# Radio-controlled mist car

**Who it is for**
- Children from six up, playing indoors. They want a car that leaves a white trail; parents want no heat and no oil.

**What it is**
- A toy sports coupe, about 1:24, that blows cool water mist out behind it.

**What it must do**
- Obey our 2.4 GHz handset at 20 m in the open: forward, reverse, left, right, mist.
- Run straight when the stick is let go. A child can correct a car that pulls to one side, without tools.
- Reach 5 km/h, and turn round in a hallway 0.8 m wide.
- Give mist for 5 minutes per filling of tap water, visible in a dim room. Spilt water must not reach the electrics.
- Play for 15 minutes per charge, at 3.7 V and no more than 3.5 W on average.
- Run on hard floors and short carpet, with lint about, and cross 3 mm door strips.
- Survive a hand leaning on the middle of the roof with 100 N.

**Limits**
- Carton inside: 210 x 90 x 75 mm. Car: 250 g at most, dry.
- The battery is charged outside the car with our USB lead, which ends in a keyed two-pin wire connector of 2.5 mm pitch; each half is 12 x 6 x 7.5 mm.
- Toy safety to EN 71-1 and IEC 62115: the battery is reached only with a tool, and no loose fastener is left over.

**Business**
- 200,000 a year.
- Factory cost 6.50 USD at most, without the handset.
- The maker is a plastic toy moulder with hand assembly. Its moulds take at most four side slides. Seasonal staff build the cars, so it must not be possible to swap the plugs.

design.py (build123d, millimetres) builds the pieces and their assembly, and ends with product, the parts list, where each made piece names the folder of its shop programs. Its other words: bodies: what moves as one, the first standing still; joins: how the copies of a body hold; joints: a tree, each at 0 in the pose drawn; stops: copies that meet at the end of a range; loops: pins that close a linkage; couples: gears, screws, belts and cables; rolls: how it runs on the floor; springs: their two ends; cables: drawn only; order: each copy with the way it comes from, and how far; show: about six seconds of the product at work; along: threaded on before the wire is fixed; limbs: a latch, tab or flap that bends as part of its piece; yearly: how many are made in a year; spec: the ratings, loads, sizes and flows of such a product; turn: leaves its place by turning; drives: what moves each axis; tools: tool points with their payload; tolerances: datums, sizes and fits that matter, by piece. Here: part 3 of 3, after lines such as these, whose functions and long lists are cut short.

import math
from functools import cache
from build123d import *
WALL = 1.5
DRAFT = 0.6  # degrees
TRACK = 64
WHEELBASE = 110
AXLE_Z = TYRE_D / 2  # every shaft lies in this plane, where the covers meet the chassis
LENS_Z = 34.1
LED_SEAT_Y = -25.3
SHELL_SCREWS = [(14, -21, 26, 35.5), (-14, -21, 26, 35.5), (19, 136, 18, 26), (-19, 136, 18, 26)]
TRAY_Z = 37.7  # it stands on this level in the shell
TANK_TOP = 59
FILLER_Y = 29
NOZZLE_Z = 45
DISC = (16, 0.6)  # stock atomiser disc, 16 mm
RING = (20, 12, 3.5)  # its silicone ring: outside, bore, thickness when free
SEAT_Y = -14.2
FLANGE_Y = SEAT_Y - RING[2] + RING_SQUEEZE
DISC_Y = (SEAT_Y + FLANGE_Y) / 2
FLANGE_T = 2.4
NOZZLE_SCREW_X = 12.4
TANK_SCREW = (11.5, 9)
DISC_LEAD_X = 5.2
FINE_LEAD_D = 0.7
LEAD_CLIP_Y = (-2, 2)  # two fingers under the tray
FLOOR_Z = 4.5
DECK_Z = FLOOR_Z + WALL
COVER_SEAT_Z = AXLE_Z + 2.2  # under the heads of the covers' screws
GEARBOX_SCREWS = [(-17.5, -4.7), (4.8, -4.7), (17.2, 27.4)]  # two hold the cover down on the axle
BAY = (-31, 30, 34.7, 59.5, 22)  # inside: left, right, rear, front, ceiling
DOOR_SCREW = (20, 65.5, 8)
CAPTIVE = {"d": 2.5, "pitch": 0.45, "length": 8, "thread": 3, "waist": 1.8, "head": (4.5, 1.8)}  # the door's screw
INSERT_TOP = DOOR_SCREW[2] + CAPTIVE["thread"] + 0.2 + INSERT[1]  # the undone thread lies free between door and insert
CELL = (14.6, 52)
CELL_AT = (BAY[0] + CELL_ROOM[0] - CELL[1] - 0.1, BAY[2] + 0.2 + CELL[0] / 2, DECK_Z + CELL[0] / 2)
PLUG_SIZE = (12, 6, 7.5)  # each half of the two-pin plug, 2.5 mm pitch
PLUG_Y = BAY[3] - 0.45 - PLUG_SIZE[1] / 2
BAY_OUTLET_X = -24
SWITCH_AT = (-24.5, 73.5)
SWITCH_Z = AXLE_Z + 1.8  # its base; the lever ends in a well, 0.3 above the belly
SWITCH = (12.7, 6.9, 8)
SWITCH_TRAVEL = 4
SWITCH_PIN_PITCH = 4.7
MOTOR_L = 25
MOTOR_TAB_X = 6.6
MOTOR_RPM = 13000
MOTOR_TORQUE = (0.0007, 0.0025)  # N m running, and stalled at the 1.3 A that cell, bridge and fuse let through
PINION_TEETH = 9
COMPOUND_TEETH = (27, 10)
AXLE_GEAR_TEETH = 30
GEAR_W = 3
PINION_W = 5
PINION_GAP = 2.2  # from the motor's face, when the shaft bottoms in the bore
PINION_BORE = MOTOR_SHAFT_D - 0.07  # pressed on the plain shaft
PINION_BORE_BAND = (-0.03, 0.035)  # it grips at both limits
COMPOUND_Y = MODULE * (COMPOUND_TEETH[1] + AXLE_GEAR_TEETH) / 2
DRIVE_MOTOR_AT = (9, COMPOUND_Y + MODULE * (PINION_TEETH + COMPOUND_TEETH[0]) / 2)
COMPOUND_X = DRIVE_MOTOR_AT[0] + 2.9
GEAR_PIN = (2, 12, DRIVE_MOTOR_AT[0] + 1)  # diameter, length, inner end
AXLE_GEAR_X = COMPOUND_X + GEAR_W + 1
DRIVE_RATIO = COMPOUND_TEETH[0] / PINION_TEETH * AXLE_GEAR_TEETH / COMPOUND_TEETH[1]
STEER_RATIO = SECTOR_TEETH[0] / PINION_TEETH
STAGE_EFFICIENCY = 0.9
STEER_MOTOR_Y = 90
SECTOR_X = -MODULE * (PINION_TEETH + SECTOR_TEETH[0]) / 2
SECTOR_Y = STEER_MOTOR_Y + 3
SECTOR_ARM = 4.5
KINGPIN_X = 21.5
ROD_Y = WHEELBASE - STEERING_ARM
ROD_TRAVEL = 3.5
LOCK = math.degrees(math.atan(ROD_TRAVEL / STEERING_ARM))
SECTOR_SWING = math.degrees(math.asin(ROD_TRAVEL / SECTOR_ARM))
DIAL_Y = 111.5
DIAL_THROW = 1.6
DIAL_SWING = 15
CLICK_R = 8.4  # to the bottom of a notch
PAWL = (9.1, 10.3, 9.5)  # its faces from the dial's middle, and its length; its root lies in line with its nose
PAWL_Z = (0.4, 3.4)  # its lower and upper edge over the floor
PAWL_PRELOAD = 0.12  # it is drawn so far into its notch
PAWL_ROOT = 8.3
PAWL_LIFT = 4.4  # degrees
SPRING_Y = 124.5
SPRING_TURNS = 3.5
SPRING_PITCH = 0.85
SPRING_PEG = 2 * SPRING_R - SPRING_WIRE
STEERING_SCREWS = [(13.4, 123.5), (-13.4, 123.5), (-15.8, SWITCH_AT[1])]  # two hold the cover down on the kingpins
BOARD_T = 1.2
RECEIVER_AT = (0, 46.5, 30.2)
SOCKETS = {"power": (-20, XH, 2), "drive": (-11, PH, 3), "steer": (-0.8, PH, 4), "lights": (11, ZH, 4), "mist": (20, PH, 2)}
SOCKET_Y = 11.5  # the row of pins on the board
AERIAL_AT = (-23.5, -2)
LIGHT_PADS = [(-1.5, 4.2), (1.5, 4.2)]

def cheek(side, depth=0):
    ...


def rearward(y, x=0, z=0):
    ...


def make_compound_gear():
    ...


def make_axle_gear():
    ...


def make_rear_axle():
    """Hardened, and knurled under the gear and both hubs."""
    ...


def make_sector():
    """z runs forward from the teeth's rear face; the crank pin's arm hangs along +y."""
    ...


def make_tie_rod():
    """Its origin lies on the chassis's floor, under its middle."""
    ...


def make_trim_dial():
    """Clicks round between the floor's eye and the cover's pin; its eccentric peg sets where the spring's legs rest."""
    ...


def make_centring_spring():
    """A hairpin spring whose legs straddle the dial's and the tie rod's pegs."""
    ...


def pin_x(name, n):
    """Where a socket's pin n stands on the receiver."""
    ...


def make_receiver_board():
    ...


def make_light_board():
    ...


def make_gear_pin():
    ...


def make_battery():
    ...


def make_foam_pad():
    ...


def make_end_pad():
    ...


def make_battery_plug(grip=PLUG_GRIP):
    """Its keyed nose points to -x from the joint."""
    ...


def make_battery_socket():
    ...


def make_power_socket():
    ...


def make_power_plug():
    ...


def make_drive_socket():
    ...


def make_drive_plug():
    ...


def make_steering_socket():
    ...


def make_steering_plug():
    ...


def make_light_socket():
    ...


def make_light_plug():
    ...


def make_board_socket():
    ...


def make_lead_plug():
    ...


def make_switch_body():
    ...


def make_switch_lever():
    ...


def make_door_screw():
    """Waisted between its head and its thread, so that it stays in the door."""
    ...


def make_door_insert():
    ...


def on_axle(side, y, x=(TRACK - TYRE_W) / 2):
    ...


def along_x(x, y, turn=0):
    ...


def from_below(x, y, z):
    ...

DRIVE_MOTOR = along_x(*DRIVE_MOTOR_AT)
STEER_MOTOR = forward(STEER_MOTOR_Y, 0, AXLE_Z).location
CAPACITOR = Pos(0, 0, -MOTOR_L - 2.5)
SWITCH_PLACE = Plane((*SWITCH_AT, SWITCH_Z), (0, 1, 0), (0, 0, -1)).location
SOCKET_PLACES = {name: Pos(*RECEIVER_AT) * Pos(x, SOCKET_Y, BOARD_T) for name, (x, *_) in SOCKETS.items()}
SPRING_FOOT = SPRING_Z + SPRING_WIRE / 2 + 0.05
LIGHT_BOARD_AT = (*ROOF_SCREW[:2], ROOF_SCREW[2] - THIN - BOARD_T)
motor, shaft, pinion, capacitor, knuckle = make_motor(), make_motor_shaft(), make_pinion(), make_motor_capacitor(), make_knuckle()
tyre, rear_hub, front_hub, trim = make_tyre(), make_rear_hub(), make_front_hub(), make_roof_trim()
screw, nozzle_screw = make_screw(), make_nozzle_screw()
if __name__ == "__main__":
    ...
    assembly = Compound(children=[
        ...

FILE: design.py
        *[place * motor for place in (DRIVE_MOTOR, STEER_MOTOR)],  # Motor
        *[place * shaft for place in (DRIVE_MOTOR, STEER_MOTOR)],  # Motor shaft
        *[place * CAPACITOR * capacitor for place in (DRIVE_MOTOR, STEER_MOTOR)],  # Motor capacitor
        *[place * Pos(0, 0, PINION_GAP) * pinion for place in (DRIVE_MOTOR, STEER_MOTOR)],  # Pinion
        along_x(GEAR_PIN[2], COMPOUND_Y) * make_gear_pin(),  # Gear pin-1
        along_x(COMPOUND_X, COMPOUND_Y) * make_compound_gear(),  # Compound gear-1
        along_x(AXLE_GEAR_X, 0, 180 / AXLE_GEAR_TEETH) * make_axle_gear(),  # Axle gear-1
        along_x(0, 0) * make_rear_axle(),  # Rear axle-1
        *[on_axle(side, 0) * rear_hub for side in (1, -1)],  # Rear hub
        *[on_axle(side, WHEELBASE) * front_hub for side in (1, -1)],  # Front hub
        *[on_axle(side, y, TRACK / 2) * tyre for y in (0, WHEELBASE) for side in (1, -1)],  # Tyre
        Plane((SECTOR_X, SECTOR_Y, AXLE_Z), (1, 0, 0), (0, 1, 0)).location * make_sector(),  # Sector-1
        Pos(0, ROD_Y, DECK_Z) * make_tie_rod(),  # Tie rod-1
        *[Pos(side * KINGPIN_X, WHEELBASE, AXLE_Z) * Rot(0, 90 - side * 90, 0) * knuckle for side in (1, -1)],  # Knuckle
        Pos(0, DIAL_Y, DECK_Z) * make_trim_dial(),  # Trim dial-1
        Pos(0, SPRING_Y, SPRING_FOOT) * make_centring_spring(),  # Centring spring-1
        Pos(*RECEIVER_AT) * make_receiver_board(),  # Receiver board-1
        SOCKET_PLACES["power"] * make_power_socket(),  # Power socket-1
        SOCKET_PLACES["power"] * make_power_plug(),  # Power plug-1
        SOCKET_PLACES["drive"] * make_drive_socket(),  # Drive socket-1
        SOCKET_PLACES["drive"] * make_drive_plug(),  # Drive plug-1
        SOCKET_PLACES["steer"] * make_steering_socket(),  # Steering socket-1
        SOCKET_PLACES["steer"] * make_steering_plug(),  # Steering plug-1
        SOCKET_PLACES["lights"] * make_light_socket(),  # Light socket-1
        SOCKET_PLACES["lights"] * make_light_plug(),  # Light plug-1
        SOCKET_PLACES["mist"] * make_board_socket(),  # Board socket-1
        SOCKET_PLACES["mist"] * make_lead_plug(),  # Lead plug-1
        Pos(*LIGHT_BOARD_AT) * make_light_board(),  # Light board-1
        Pos(*CELL_AT) * Rot(0, 90, 0) * make_battery(),  # Battery-1
        Pos(CELL_AT[0] + CELL[1] / 2, CELL_AT[1], BAY[4]) * make_foam_pad(),  # Foam pad-1
        Pos(BAY[0], *CELL_AT[1:]) * Rot(0, DRAFT - 90, 0) * Pos(0, 0, -0.1) * make_end_pad(),  # End pad-1
        Pos(0, PLUG_Y, DECK_Z) * make_battery_plug(),  # Battery plug-1
        Pos(0, PLUG_Y, DECK_Z) * make_battery_socket(),  # Battery socket-1
        SWITCH_PLACE * make_switch_body(),  # Switch body-1
        SWITCH_PLACE * make_switch_lever(),  # Switch lever-1
        *[Pos(x, y, COVER_SEAT_Z) * screw for x, y in GEARBOX_SCREWS + STEERING_SCREWS],  # Screw
        *[from_below(x, y, joint - WALL) * screw for x, y, joint, _ in SHELL_SCREWS],  # Screw
        *[from_below(side * TANK_SCREW[0], TANK_SCREW[1], TRAY_Z - WALL) * screw for side in (1, -1)],  # Screw
        from_below(*LIGHT_BOARD_AT) * screw,  # Screw-13
        Pos(*RECEIVER_AT) * Pos(0, 0, BOARD_T) * screw,  # Screw-14
        from_below(*DOOR_SCREW[:2], DOOR_SCREW[2] - 1.4) * make_door_screw(),  # Door screw-1
        Pos(*DOOR_SCREW[:2], INSERT_TOP) * make_door_insert(),  # Door insert-1
        *[rearward(FLANGE_Y - FLANGE_T, side * NOZZLE_SCREW_X, NOZZLE_Z).location * nozzle_screw for side in (1, -1)],  # Nozzle screw
    ])


# Wiring

UP, DOWN, AHEAD, BACK, RIGHT, LEFT = (0, 0, 1), (0, 0, -1), (0, 1, 0), (0, -1, 0), (1, 0, 0), (-1, 0, 0)


def lead(colour, d, *way):
    return {"d": d, "finish": f"{colour} plastic", "through": [["frame", list(point), list(heading)] for point, heading in way]}


def into_plug(name, n, heading, r=4.5):
    """The last bend of a lead, over and down into way n of its plug on the receiver."""
    x, y, z = pin_x(name, n), RECEIVER_AT[1] + SOCKET_Y, RECEIVER_AT[2] + BOARD_T + SOCKETS[name][1]["mated"]
    return ((x, y - r * heading[1], z + r + 0.5), heading), ((x, y, z), DOWN)


def shell_lead(name, n, pin, row):
    """Through the clip under the tray and under the gutter to the receiver, with a loop of slack that lets the shell lie beside the chassis."""
    z, lane = TRAY_Z - WALL - 1.6 - row * 0.8, 3.5 - 2 * row + pin / 2
    clip = [((pin * 0.38, y, z), AHEAD) for y in LEAD_CLIP_Y]
    return *clip, ((10 + lane, 13 - 1.5 * lane, z - 3), RIGHT), ((22 + lane, 23, z - 3), AHEAD), ((pin_x(name, n) + 3, 43, 40.5), (-0.3, 1, 0.4)), *into_plug(name, n, AHEAD, 3.5)


def wiring():
    cell_end, tab_x, tab_y = CELL_AT[0] + CELL[1], DRIVE_MOTOR_AT[0] - MOTOR_L - 1.5, STEER_MOTOR_Y - MOTOR_L - 1.5
    (switch_x, switch_y), pin_z, tab_z = SWITCH_AT, SWITCH_Z + 3.2, AXLE_Z + 1
    disc_y, groove_y = DISC_Y - (DISC[1] + FINE_LEAD_D) / 2, FLANGE_Y - FINE_LEAD_D / 2
    leads = []
    for pin, n, colour in ((-1, 1, "red"), (1, 2, "black")):
        z, y, disc_x = DECK_Z + PLUG_SIZE[2] / 2 - pin * 1.25, DRIVE_MOTOR_AT[1] + pin * MOTOR_TAB_X, pin * DISC_LEAD_X
        light_x, light_y = LIGHT_PADS[pin > 0][0], LIGHT_BOARD_AT[1] + LIGHT_PADS[0][1]
        notch_x = BAY_OUTLET_X - pin * 0.52
        outlet = [((-PLUG_SIZE[0], PLUG_Y, z), LEFT), ((BAY_OUTLET_X - pin, PLUG_Y, 16), UP), *(((notch_x, BAY[3] + dy, BAY[4] - 0.5), AHEAD) for dy in (0, 2))]
        leads += [
            lead(colour, 1, ((cell_end, CELL_AT[1], z + 3), RIGHT), ((cell_end + 5, CELL_AT[1] + 6, z + 2), AHEAD), ((cell_end - 2, PLUG_Y, z + 0.5), LEFT), ((PLUG_SIZE[0] - 3, PLUG_Y, z), LEFT)),
            lead(colour, 1, *outlet, *([((switch_x, switch_y - 4.5, 24.5), AHEAD), ((switch_x, switch_y, pin_z), DOWN)] if pin < 0 else [((-25.5, 67, 28), UP), ((-19.5, 67, 40), (0.2, 0, 1)), *into_plug("power", n, BACK)])),
            lead(colour, 1, ((tab_x, y, tab_z), UP), ((tab_x, y, 24), UP), ((tab_x + pin, 26.5, 32), (0, 1 - pin / 2, 2)), ((-15 + pin, 40, 42), (0.3, 1, 0.4)), *into_plug("drive", n, AHEAD)),
            lead(colour, 1, ((pin * MOTOR_TAB_X, tab_y, tab_z), UP), ((pin * MOTOR_TAB_X, tab_y, 25), UP), ((pin_x("steer", n), 67, 39), UP), *into_plug("steer", n, BACK)),
            lead(colour, FINE_LEAD_D, ((light_x, light_y, LIGHT_BOARD_AT[2]), DOWN), ((light_x + 5, light_y + 3, 43.5), (1, 1, 0)), ((light_x + 12, 84, 37), DOWN), ((light_x + 12, 77, 29), BACK), ((pin_x("lights", n), 66, 36), UP), *into_plug("lights", n, BACK, 3.5)),
            lead(colour, FINE_LEAD_D, ((-pin * 1.27, LED_SEAT_Y + 2.4, LENS_Z), AHEAD), ((-pin * 1.27, -15.5, 31.5), AHEAD), *shell_lead("lights", 5 - n, -pin, 1)),
            lead(colour, FINE_LEAD_D, ((disc_x, disc_y, NOZZLE_Z + 1.5), DOWN), *(((disc_x, groove_y, z), DOWN) for z in (NOZZLE_Z - 2.2, 35)), ((disc_x, -13.5, 31.5), AHEAD), *shell_lead("mist", n, pin, 0)),
        ]
    x, y, z = RECEIVER_AT[0] + AERIAL_AT[0], RECEIVER_AT[1] + AERIAL_AT[1], RECEIVER_AT[2] + BOARD_T
    return [
        *leads,
        lead("red", 1, ((switch_x, switch_y + SWITCH_PIN_PITCH, pin_z), UP), ((-22.5, 71, 38), (0.1, -0.4, 1)), *into_plug("power", 1, BACK)),
        lead("white", FINE_LEAD_D, ((x, y, z), UP), ((x, y, z + 10), UP), ((x + 5, y + 7, z + 18), (0.6, 1, 0)), ((x + 11, y + 13, z + 18), (1, 1, 0))),  # 31 mm aerial, open at its end
    ]


def copies(name, *numbers):
    return [f"{name}-{n}" for n in numbers]


def put(names, way=UP, travel=40):
    return {"put": names if isinstance(names, list) else [names], "from": list(way), "travel": travel}


def hinge(name, on, moves, at, axis, swing=None, **more):
    return {"name": name, "type": "hinge", "on": on, "moves": moves, "at": list(at), "axis": list(axis), **({"range": [-swing, swing]} if swing else {}), **more}


def motor_group(name, n, shaft_way):
    return {"group": name, "steps": [{"put": [f"Motor-{n}", f"Motor shaft-{n}"]}, put(f"Pinion-{n}", shaft_way, 10), put(f"Motor capacitor-{n}", [-v for v in shaft_way], 10)]}


def wheel_group(name, hub, n, inward):
    return {"group": name, "steps": [{"put": [hub]}, put(f"Tyre-{n}", inward, 20)]}


def made(name, material, finish, **more):
    return {name: {"folder": name.lower().replace(" ", "_"), "material": material, "finish": finish, **more}}


MOTOR_NAME = "small brushed DC motor FA-130, 3.7 V, 13000 rpm"
SWITCH_NAME = "slide switch SPDT, 12.7 x 6.9, 4 mm travel, lever 4"
BLACK = "#101113 plastic"
BOARD_SOCKETS = ["Power socket-1", "Drive socket-1", "Steering socket-1", "Light socket-1", "Board socket-1"]
BOARD_PLUGS = ["Power plug-1", "Drive plug-1", "Steering plug-1", "Light plug-1", "Lead plug-1"]

product = {
    "name": "Radio-controlled mist car",
    "yearly": 200000,
    "pieces": {
        **made("Shell", "ABS", "#b4c3d4 plastic"),
        **made("Glazing", "PS", "#17130f plastic"),
        **made("Chassis", "ABS", BLACK),
        **made("Tank", "ABS", BLACK, set=True),
        **made("Tank floor", "ABS", BLACK),
        **made("Hood", "ABS", BLACK),
        **made("Nozzle", "ABS", BLACK),
        **made("Roof trim", "ABS", "copper"),  # vacuum-metallised under a copper-tinted lacquer
        **made("Filler plug", "TPE", "black rubber"),
        **made("Disc ring", "silicone", "white rubber"),
        **made("Gearbox cover", "ABS", BLACK),
        **made("Steering cover", "ABS", BLACK),
        **made("Battery door", "ABS", BLACK),
        **made("Pinion", "acetal (POM)", "white plastic"),
        **made("Compound gear", "PA6", "white plastic"),
        **made("Axle gear", "acetal (POM)", "white plastic"),
        **made("Sector", "PA6", "white plastic"),
        **made("Rear axle", "bolt steel 23MnB4", "nickel"),
        **made("Rear hub", "PP", "#8d9298 plastic"),
        **made("Front hub", "PP", "#8d9298 plastic"),
        **made("Tyre", "TPE", "black rubber"),
        **made("Tie rod", "PA6", "white plastic"),
        **made("Knuckle", "acetal (POM)", "black plastic"),
        **made("Trim dial", "acetal (POM)", "white plastic"),
        **made("Centring spring", "spring steel", "steel", flexible=True),
        **made("Wick spring", "stainless steel 304", "stainless steel"),
        **made("Receiver board", "FR4", "green plastic"),
        **made("Light board", "FR4", "white plastic"),
        "Motor": {"bought": MOTOR_NAME, "material": "steel", "finish": "zinc steel", "grams": 16.6},
        "Motor shaft": {"bought": MOTOR_NAME, "material": "steel", "finish": "steel", "grams": 0.27},
        "Motor capacitor": {"bought": "ceramic disc capacitor 100 nF 50 V", "material": "ceramic", "finish": "orange plastic", "grams": 0.1},
        "Atomiser disc": {"bought": "ultrasonic piezo atomiser disc 16 mm, 108 kHz, 3 nF, 1.5 W, 50 mL/h, 150 mm leads", "material": "stainless steel", "finish": "stainless steel", "grams": 0.7},
        "Wick": {"bought": "humidifier fibre wick 6 x 11", "material": "felt", "finish": "white felt", "grams": 0.1},  # bonded polyester fibre
        "Rear LED": {"bought": "straw-hat LED 4.8 mm, colour cycling, 3 V 20 mA", "material": "epoxy", "finish": "clear", "grams": 0.2},
        "Battery": {"bought": "lithium-ion battery pack 14500, 3.7 V, 500 mAh, 5 A, with protection board and thermistor", "material": "cell in a PVC sleeve", "finish": "blue plastic", "grams": 18},
        "Foam pad": {"bought": "self-adhesive foam pad 24 x 10 x 2", "material": "foam", "finish": "black foam", "grams": 0.03},
        "End pad": {"bought": "self-adhesive foam pad 12 x 10 x 4", "material": "foam", "finish": "black foam", "grams": 0.03},
        "Battery plug": {"bought": "keyed wire plug SM 2.5 mm, 2 pins, 3 A", "material": "PA6", "finish": "black plastic", "grams": 0.5},
        "Battery socket": {"bought": "keyed wire socket SM 2.5 mm, 2 pins, 3 A", "material": "PA6", "finish": "black plastic", "grams": 0.5},
        "Board socket": {"bought": "board socket JST PH 2.0 mm, 2 pins, 2 A", "material": "PA6", "finish": "white plastic", "grams": 0.15},
        "Lead plug": {"bought": "keyed wire plug JST PH 2.0 mm, 2 pins, 2 A", "material": "PA6", "finish": "white plastic", "grams": 0.1},
        "Drive socket": {"bought": "board socket JST PH 2.0 mm, 3 pins, 2 A", "material": "PA6", "finish": "white plastic", "grams": 0.2},
        "Drive plug": {"bought": "keyed wire plug JST PH 2.0 mm, 3 pins, 2 A", "material": "PA6", "finish": "white plastic", "grams": 0.12},

        "Steering socket": {"bought": "board socket JST PH 2.0 mm, 4 pins, 2 A", "material": "PA6", "finish": "white plastic", "grams": 0.25},
        "Steering plug": {"bought": "keyed wire plug JST PH 2.0 mm, 4 pins, 2 A", "material": "PA6", "finish": "white plastic", "grams": 0.14},
        "Light socket": {"bought": "board socket JST ZH 1.5 mm, 4 pins, 1 A", "material": "PA6", "finish": "white plastic", "grams": 0.12},
        "Light plug": {"bought": "keyed wire plug JST ZH 1.5 mm, 4 pins, 1 A", "material": "PA6", "finish": "white plastic", "grams": 0.08},
        "Power socket": {"bought": "board socket JST XH 2.5 mm, 2 pins, 3 A", "material": "PA6", "finish": "white plastic", "grams": 0.25},
        "Power plug": {"bought": "keyed wire plug JST XH 2.5 mm, 2 pins, 3 A", "material": "PA6", "finish": "white plastic", "grams": 0.2},
        "Switch body": {"bought": SWITCH_NAME, "material": "zinc steel", "finish": "zinc steel", "grams": 1.54},
        "Switch lever": {"bought": SWITCH_NAME, "material": "pom", "finish": "black plastic", "grams": 0.3},
        "Gear pin": {"bought": "ISO2338 2x12"},
        "Screw": {"bought": "TAPPING 2.3x8"},
        "Nozzle screw": {"bought": "TAPPING 2x8"},
        "Door screw": {
            "bought": "captive pan head screw M2.5x8, waisted to 1.8, cross recess", "material": "steel", "finish": "zinc steel", "grams": 0.4,
            "threads": [{"male": True, "d": CAPTIVE["d"], "pitch": CAPTIVE["pitch"], "from": [0, 0, CAPTIVE["thread"] - CAPTIVE["length"]], "to": [0, 0, -CAPTIVE["length"]]}],
        },
        "Door insert": {"bought": "INSERT M2.5x4"},
    },
    "bodies": {
        "frame": ["Chassis-1"],
        "rear axle": ["Rear axle-1", "Axle gear-1", *copies("Rear hub", 1, 2), *copies("Tyre", 1, 2)],
        "compound gear": ["Compound gear-1"],
        "drive rotor": ["Motor shaft-1", "Pinion-1"],
        "steering rotor": ["Motor shaft-2", "Pinion-2"],
        "sector": ["Sector-1"],
        "tie rod": ["Tie rod-1"],
        "right knuckle": ["Knuckle-1"],
        "left knuckle": ["Knuckle-2"],
        "right wheel": ["Front hub-1", "Tyre-3"],
        "left wheel": ["Front hub-2", "Tyre-4"],
        "trim dial": ["Trim dial-1"],
        "switch lever": ["Switch lever-1"],
    },
    "joins": [
        *([f"Pinion-{n}", f"Motor shaft-{n}", "press"] for n in (1, 2)),
        *([f"Motor capacitor-{n}", f"Motor-{n}", "solder"] for n in (1, 2)),
        *([name, "Rear axle-1", "press"] for name in ("Axle gear-1", *copies("Rear hub", 1, 2))),
        *([f"Tyre-{n}", hub, "snap"] for n, hub in enumerate(copies("Rear hub", 1, 2) + copies("Front hub", 1, 2), 1)),  # stretched over the rim's bead onto two keys
        *([f"Front hub-{n}", f"Knuckle-{n}", "snap"] for n in (1, 2)),
        ["Tank floor-1", "Tank-1", "weld"],  # by solvent
        ["Hood-1", "Tank-1", "snap"],
        *([name, "Tank-1", "glue"] for name in copies("Roof trim", 1, 2)),
        ["Tank-1", "Filler plug-1", "stake"],  # at the strap's eye; the stem is squeezed in the filler, with its bead under the neck, and pulls out by hand
        ["Rear LED-1", "Shell-1", "glue"],
        ["Door insert-1", "Chassis-1", "press"],
        *([name, "Chassis-1", "glue"] for name in ("Foam pad-1", "End pad-1")),
        *([name, "Receiver board-1", "solder"] for name in BOARD_SOCKETS),
        *([plug, socket, "press"] for plug, socket in zip(BOARD_PLUGS, BOARD_SOCKETS)),  # held by the makers' friction locks
        ["Battery plug-1", "Battery socket-1", "press"],  # held by the maker's thumb latch
    ],
    "joints": [
        hinge("drive", "frame", "rear axle", (0, 0, AXLE_Z), LEFT),
        hinge("compound gear", "frame", "compound gear", (COMPOUND_X + GEAR_W, COMPOUND_Y, AXLE_Z), LEFT),
        hinge("drive rotor", "frame", "drive rotor", (*DRIVE_MOTOR_AT, AXLE_Z), LEFT),
        hinge("steering", "frame", "sector", (SECTOR_X, SECTOR_Y, AXLE_Z), AHEAD, round(SECTOR_SWING)),
        hinge("steering rotor", "frame", "steering rotor", (0, STEER_MOTOR_Y, AXLE_Z), AHEAD),
        {"name": "tie rod", "type": "slide", "on": "frame", "moves": "tie rod", "at": [0, ROD_Y, DECK_Z + 1], "axis": list(RIGHT), "range": [-ROD_TRAVEL, ROD_TRAVEL]},
        hinge("right kingpin", "frame", "right knuckle", (KINGPIN_X, WHEELBASE, AXLE_Z), UP, round(LOCK, 2)),
        hinge("left kingpin", "frame", "left knuckle", (-KINGPIN_X, WHEELBASE, AXLE_Z), UP, round(LOCK, 2)),
        hinge("right wheel", "right knuckle", "right wheel", (TRACK / 2, WHEELBASE, AXLE_Z), LEFT),
        hinge("left wheel", "left knuckle", "left wheel", (-TRACK / 2, WHEELBASE, AXLE_Z), LEFT),
        # The notches cam the pawl aside as the dial turns: nobody lifts it first
        hinge("trim", "frame", "trim dial", (0, DIAL_Y, DECK_Z), UP, DIAL_SWING, holds_by=["Trim dial-1", "Chassis-1"], after={"trim pawl": PAWL_LIFT}),
        {"name": "power switch", "type": "slide", "on": "frame", "moves": "switch lever", "at": [*SWITCH_AT, SWITCH_Z - SWITCH[2]], "axis": list(AHEAD), "range": [0, SWITCH_TRAVEL]},
    ],
    "stops": [
        *({"joint": "steering", "at": side * round(SECTOR_SWING), "between": ["Sector-1", wall]} for side, wall in ((1, "Chassis-1"), (-1, "Steering cover-1"))),
        *({"joint": "tie rod", "at": side * ROD_TRAVEL, "between": ["Tie rod-1", "Chassis-1"]} for side in (-1, 1)),
        *({"joint": "trim", "at": side * DIAL_SWING, "between": ["Trim dial-1", "Chassis-1"]} for side in (-1, 1)),
    ],
    "loops": [
        {"between": ["tie rod", "sector"], "type": "slot", "at": [SECTOR_X, ROD_Y, AXLE_Z - SECTOR_ARM], "axis": list(AHEAD), "along": list(UP)},
        *({"between": [name, "tie rod"], "type": "slot", "at": [side * KINGPIN_X, ROD_Y, AXLE_Z], "axis": list(UP), "along": list(AHEAD)} for name, side in (("right knuckle", 1), ("left knuckle", -1))),
    ],
    "couples": [
        {"follows": "compound gear", "drive": "drive", "ratio": -AXLE_GEAR_TEETH / COMPOUND_TEETH[1], "between": ["Compound gear-1", "Axle gear-1"]},
        {"follows": "drive rotor", "drive": "compound gear", "ratio": -COMPOUND_TEETH[0] / PINION_TEETH, "between": ["Pinion-1", "Compound gear-1"]},
        {"follows": "steering rotor", "drive": "steering", "ratio": -STEER_RATIO, "between": ["Pinion-2", "Sector-1"]},
    ],
    # The controller steers by time, with no sensing: at each command the duty rises from nil to full over 0.25 s, with the bridge braking between pulses,
    # so that the sector lands softly on its shoulder within 0.15 s; then a quarter duty holds the wheels at lock.
    # The stalled 1.95 ohm winding then takes its rated 0.45 A, under the fuse's 0.5 A.
    "drives": [
        {"joint": "drive", "by": ["Motor-1", "Motor shaft-1"], "rated": round(MOTOR_TORQUE[0] * DRIVE_RATIO * STAGE_EFFICIENCY**2, 4), "peak": round(MOTOR_TORQUE[1] * DRIVE_RATIO * STAGE_EFFICIENCY**2, 4), "speed": round(0.8 * MOTOR_RPM * 6 / DRIVE_RATIO)},
        {"joint": "steering", "by": ["Motor-2", "Motor shaft-2"], "rated": round(MOTOR_TORQUE[0] * STEER_RATIO * STAGE_EFFICIENCY, 4), "peak": round(MOTOR_TORQUE[1] * STEER_RATIO * STAGE_EFFICIENCY, 4), "speed": 400},
    ],
    "tolerances": {"Pinion": {"features": [{"at": [PINION_BORE / 2, 0, PINION_W / 2], "size": list(PINION_BORE_BAND)}]}},
    "tools": [{"on": "Tank-1", "at": [0, 10, NOZZLE_Z + 4], "payload_kg": 0.008}],  # a full tank
    "rolls": {"along": list(AHEAD), "wheels": [["drive", "Tyre-1"], ["drive", "Tyre-2"], ["right wheel", "Tyre-3"], ["left wheel", "Tyre-4"]], "driven_by": "drive"},
    "limbs": [{"name": "trim pawl", "of": "Trim dial-1", "box": [[-PAWL[1] - 0.2, -1, -0.1], [PAWL_PRELOAD + 0.03 - CLICK_R, PAWL_ROOT, PAWL_Z[1] + 0.1]], "at": [-(PAWL[0] + PAWL[1]) / 2, DIAL_Y + PAWL_ROOT, DECK_Z + 1], "axis": list(DOWN), "range": [0, PAWL_LIFT]}],
    # The spring pinches both pegs and centres the rod from either side: the rod carries one leg along while the other stays on the dial's peg. Only the rightward case is listed
    "springs": [{"copy": "Centring spring-1", "from": ["trim dial", [-SPRING_PEG / 2, DIAL_Y - DIAL_THROW, SPRING_FOOT + SPRING_TURNS * SPRING_PITCH]], "to": ["tie rod", [SPRING_PEG / 2, ROD_Y, SPRING_FOOT]]}],
    # Supply: one 3.7 V, 500 mAh pack, whose own board reads its thermistor and cuts off at 5 A, through the battery plug and the slide switch (3 A each) to the "power" socket (3 A).
    # Rail VBAT, 3.7 V, 0.9 A in play and 2.8 A at most: two H-bridges (1.8 A each), each with a 0.5 A resettable fuse, for the "drive" and "steer" leads (0.45 A running, 1.3 A stalled).
    # Rail VAUX, 3.7 V, 0.39 A, behind a third 0.5 A fuse: the 108 kHz stage, whose tapped coil gives the disc 80 V peaks through a blocking capacitor and the "mist" leads (0.35 A),
    #   and the lamp switch for the "lights" plug, which carries the roof's and the rear lamp's leads (25 and 10 mA).
    # Rail 3V3, 30 mA, from the board's regulator: controller and 2.4 GHz radio, with the white wire as aerial.
    # The controller reads the mist stage's current at a shunt, and stops it when the disc runs dry, is open or shorted, or after 7 minutes.
    # There are no brakes, encoders or stop button: the outputs drop when the handset's signal is lost.
    # Hot-melt, which isn't drawn, fixes the leads in the shell's clip, in the bay's outlet and on the light board
    "cables": wiring(),
    "order": [
        {"put": ["Chassis-1"]}, put("Door insert-1", UP, 10), put(["Foam pad-1", "End pad-1"], DOWN, 25),
        # The gears of both trains are greased and rolled into mesh one by one; here each train goes in as a whole
        {"group": "drive train", "steps": [
            {"put": ["Rear axle-1"]}, put("Axle gear-1", RIGHT, 25), put("Compound gear-1", AHEAD, 15), put("Gear pin-1", RIGHT, 15),
            motor_group("drive motor", 1, RIGHT), put("@drive motor", AHEAD, 15),
        ]},
        put("@drive train"),
        put("Gearbox cover-1"), put(copies("Screw", 1, 2, 3)),
        wheel_group("rear right", "Rear hub-1", 1, LEFT), put("@rear right", RIGHT, 20),
        wheel_group("rear left", "Rear hub-2", 2, RIGHT), put("@rear left", LEFT, 20),
        put("Trim dial-1"), put("Tie rod-1"), put("Centring spring-1"), put(copies("Knuckle", 1, 2)),
        {"group": "steering train", "steps": [{"put": ["Sector-1"]}, motor_group("steering motor", 2, AHEAD), put("@steering motor", RIGHT, 20)]},
        put("@steering train"),
        # Switch, battery socket and power plug come as one soldered harness: the switch drops into its pocket, and the socket through the bay's hatch
        put(["Switch body-1", "Switch lever-1"]), {"put": ["Battery socket-1"], "path": [[BAY_OUTLET_X + PLUG_SIZE[0] / 2, 0, 0], [0, 0, 30]]},
        put("Steering cover-1"), put(copies("Screw", 4, 5, 6)),
        wheel_group("front right", "Front hub-1", 3, LEFT), put("@front right", RIGHT, 20),
        wheel_group("front left", "Front hub-2", 4, RIGHT), put("@front left", LEFT, 20),
        {"group": "receiver", "steps": [{"put": ["Receiver board-1"]}, put(BOARD_SOCKETS, UP, 10)]},
        put("@receiver"), put("Screw-14"), put(BOARD_PLUGS, UP, 15),  # the shell's two plugs go in last, with the shell lying beside
        {"group": "body", "steps": [
            {"put": ["Shell-1"]},
            put("Glazing-1", DOWN, 60), put("Light board-1", DOWN, 50), put("Screw-13", DOWN, 50), put("Rear LED-1", AHEAD, 6),
            {"group": "module", "steps": [
                {"put": ["Tank-1"]},
                put("Tank floor-1", DOWN, 20), put("Wick spring-1", BACK, 30), put("Wick-1", BACK, 25),
                {"group": "atomiser", "steps": [{"put": ["Disc ring-1"]}, put("Atomiser disc-1", BACK, 5)]},  # the ring is stretched over the disc
                put("@atomiser", BACK, 15), put("Nozzle-1", BACK, 15), put(copies("Nozzle screw", 1, 2), BACK, 20), put("Hood-1", BACK, 15),
                *(put(f"Roof trim-{n}", cheek(side).z_dir, 10) for n, side in ((1, 1), (2, -1))), put("Filler plug-1", UP, 15),
            ]},
            put("@module"), put(copies("Screw", 11, 12), DOWN),
        ]},
        put("@body", UP, 60), put(copies("Screw", 7, 8, 9, 10), DOWN),
        {"put": ["Battery plug-1"], "path": [[7, 0, 0], [0, 0, -20]]}, put("Battery-1", DOWN, 25),
        {**put("Battery door-1", (0, 0.94, -0.34), 15), "turn": {"at": [0, BAY[2] + 0.25, FLOOR_Z], "axis": list(LEFT), "angle": 20}},
        put("Door screw-1", DOWN, 15),
    ],
    "show": [
        {"move": {"power switch": SWITCH_TRAVEL}, "seconds": 0.5},
        {"light": True, "seconds": 0.5},
        {"move": {"steering": round(SECTOR_SWING)}, "seconds": 0.6},
        {"move": {"steering": -round(SECTOR_SWING)}, "seconds": 0.9},
        {"move": {"steering": 0}, "seconds": 0.5},
        {"move": {"drive": 900}, "seconds": 1.8},
        {"move": {"drive": 0}, "seconds": 1.6},
    ],
    "spec": {
        "size": [80, 186, 66],
        "grams": 180,
        "volts": 3.7,
        "watts": 3.5,
        "run_hours": 0.25,
        "loads": [{"on": "Shell-1", "newtons": 100, "way": list(DOWN), "at": [0, WHEELBASE / 2, 58]}],  # a hand leaning on the roof
        "flows": [{"of": "water", "bar": 0.002, "in": [0, FILLER_Y, TANK_TOP - 7], "out": [RING[1] / 2 - 1.5, SEAT_Y - 0.4, NOZZLE_Z]}],  # from the filler to the disc's wet side
    },
}
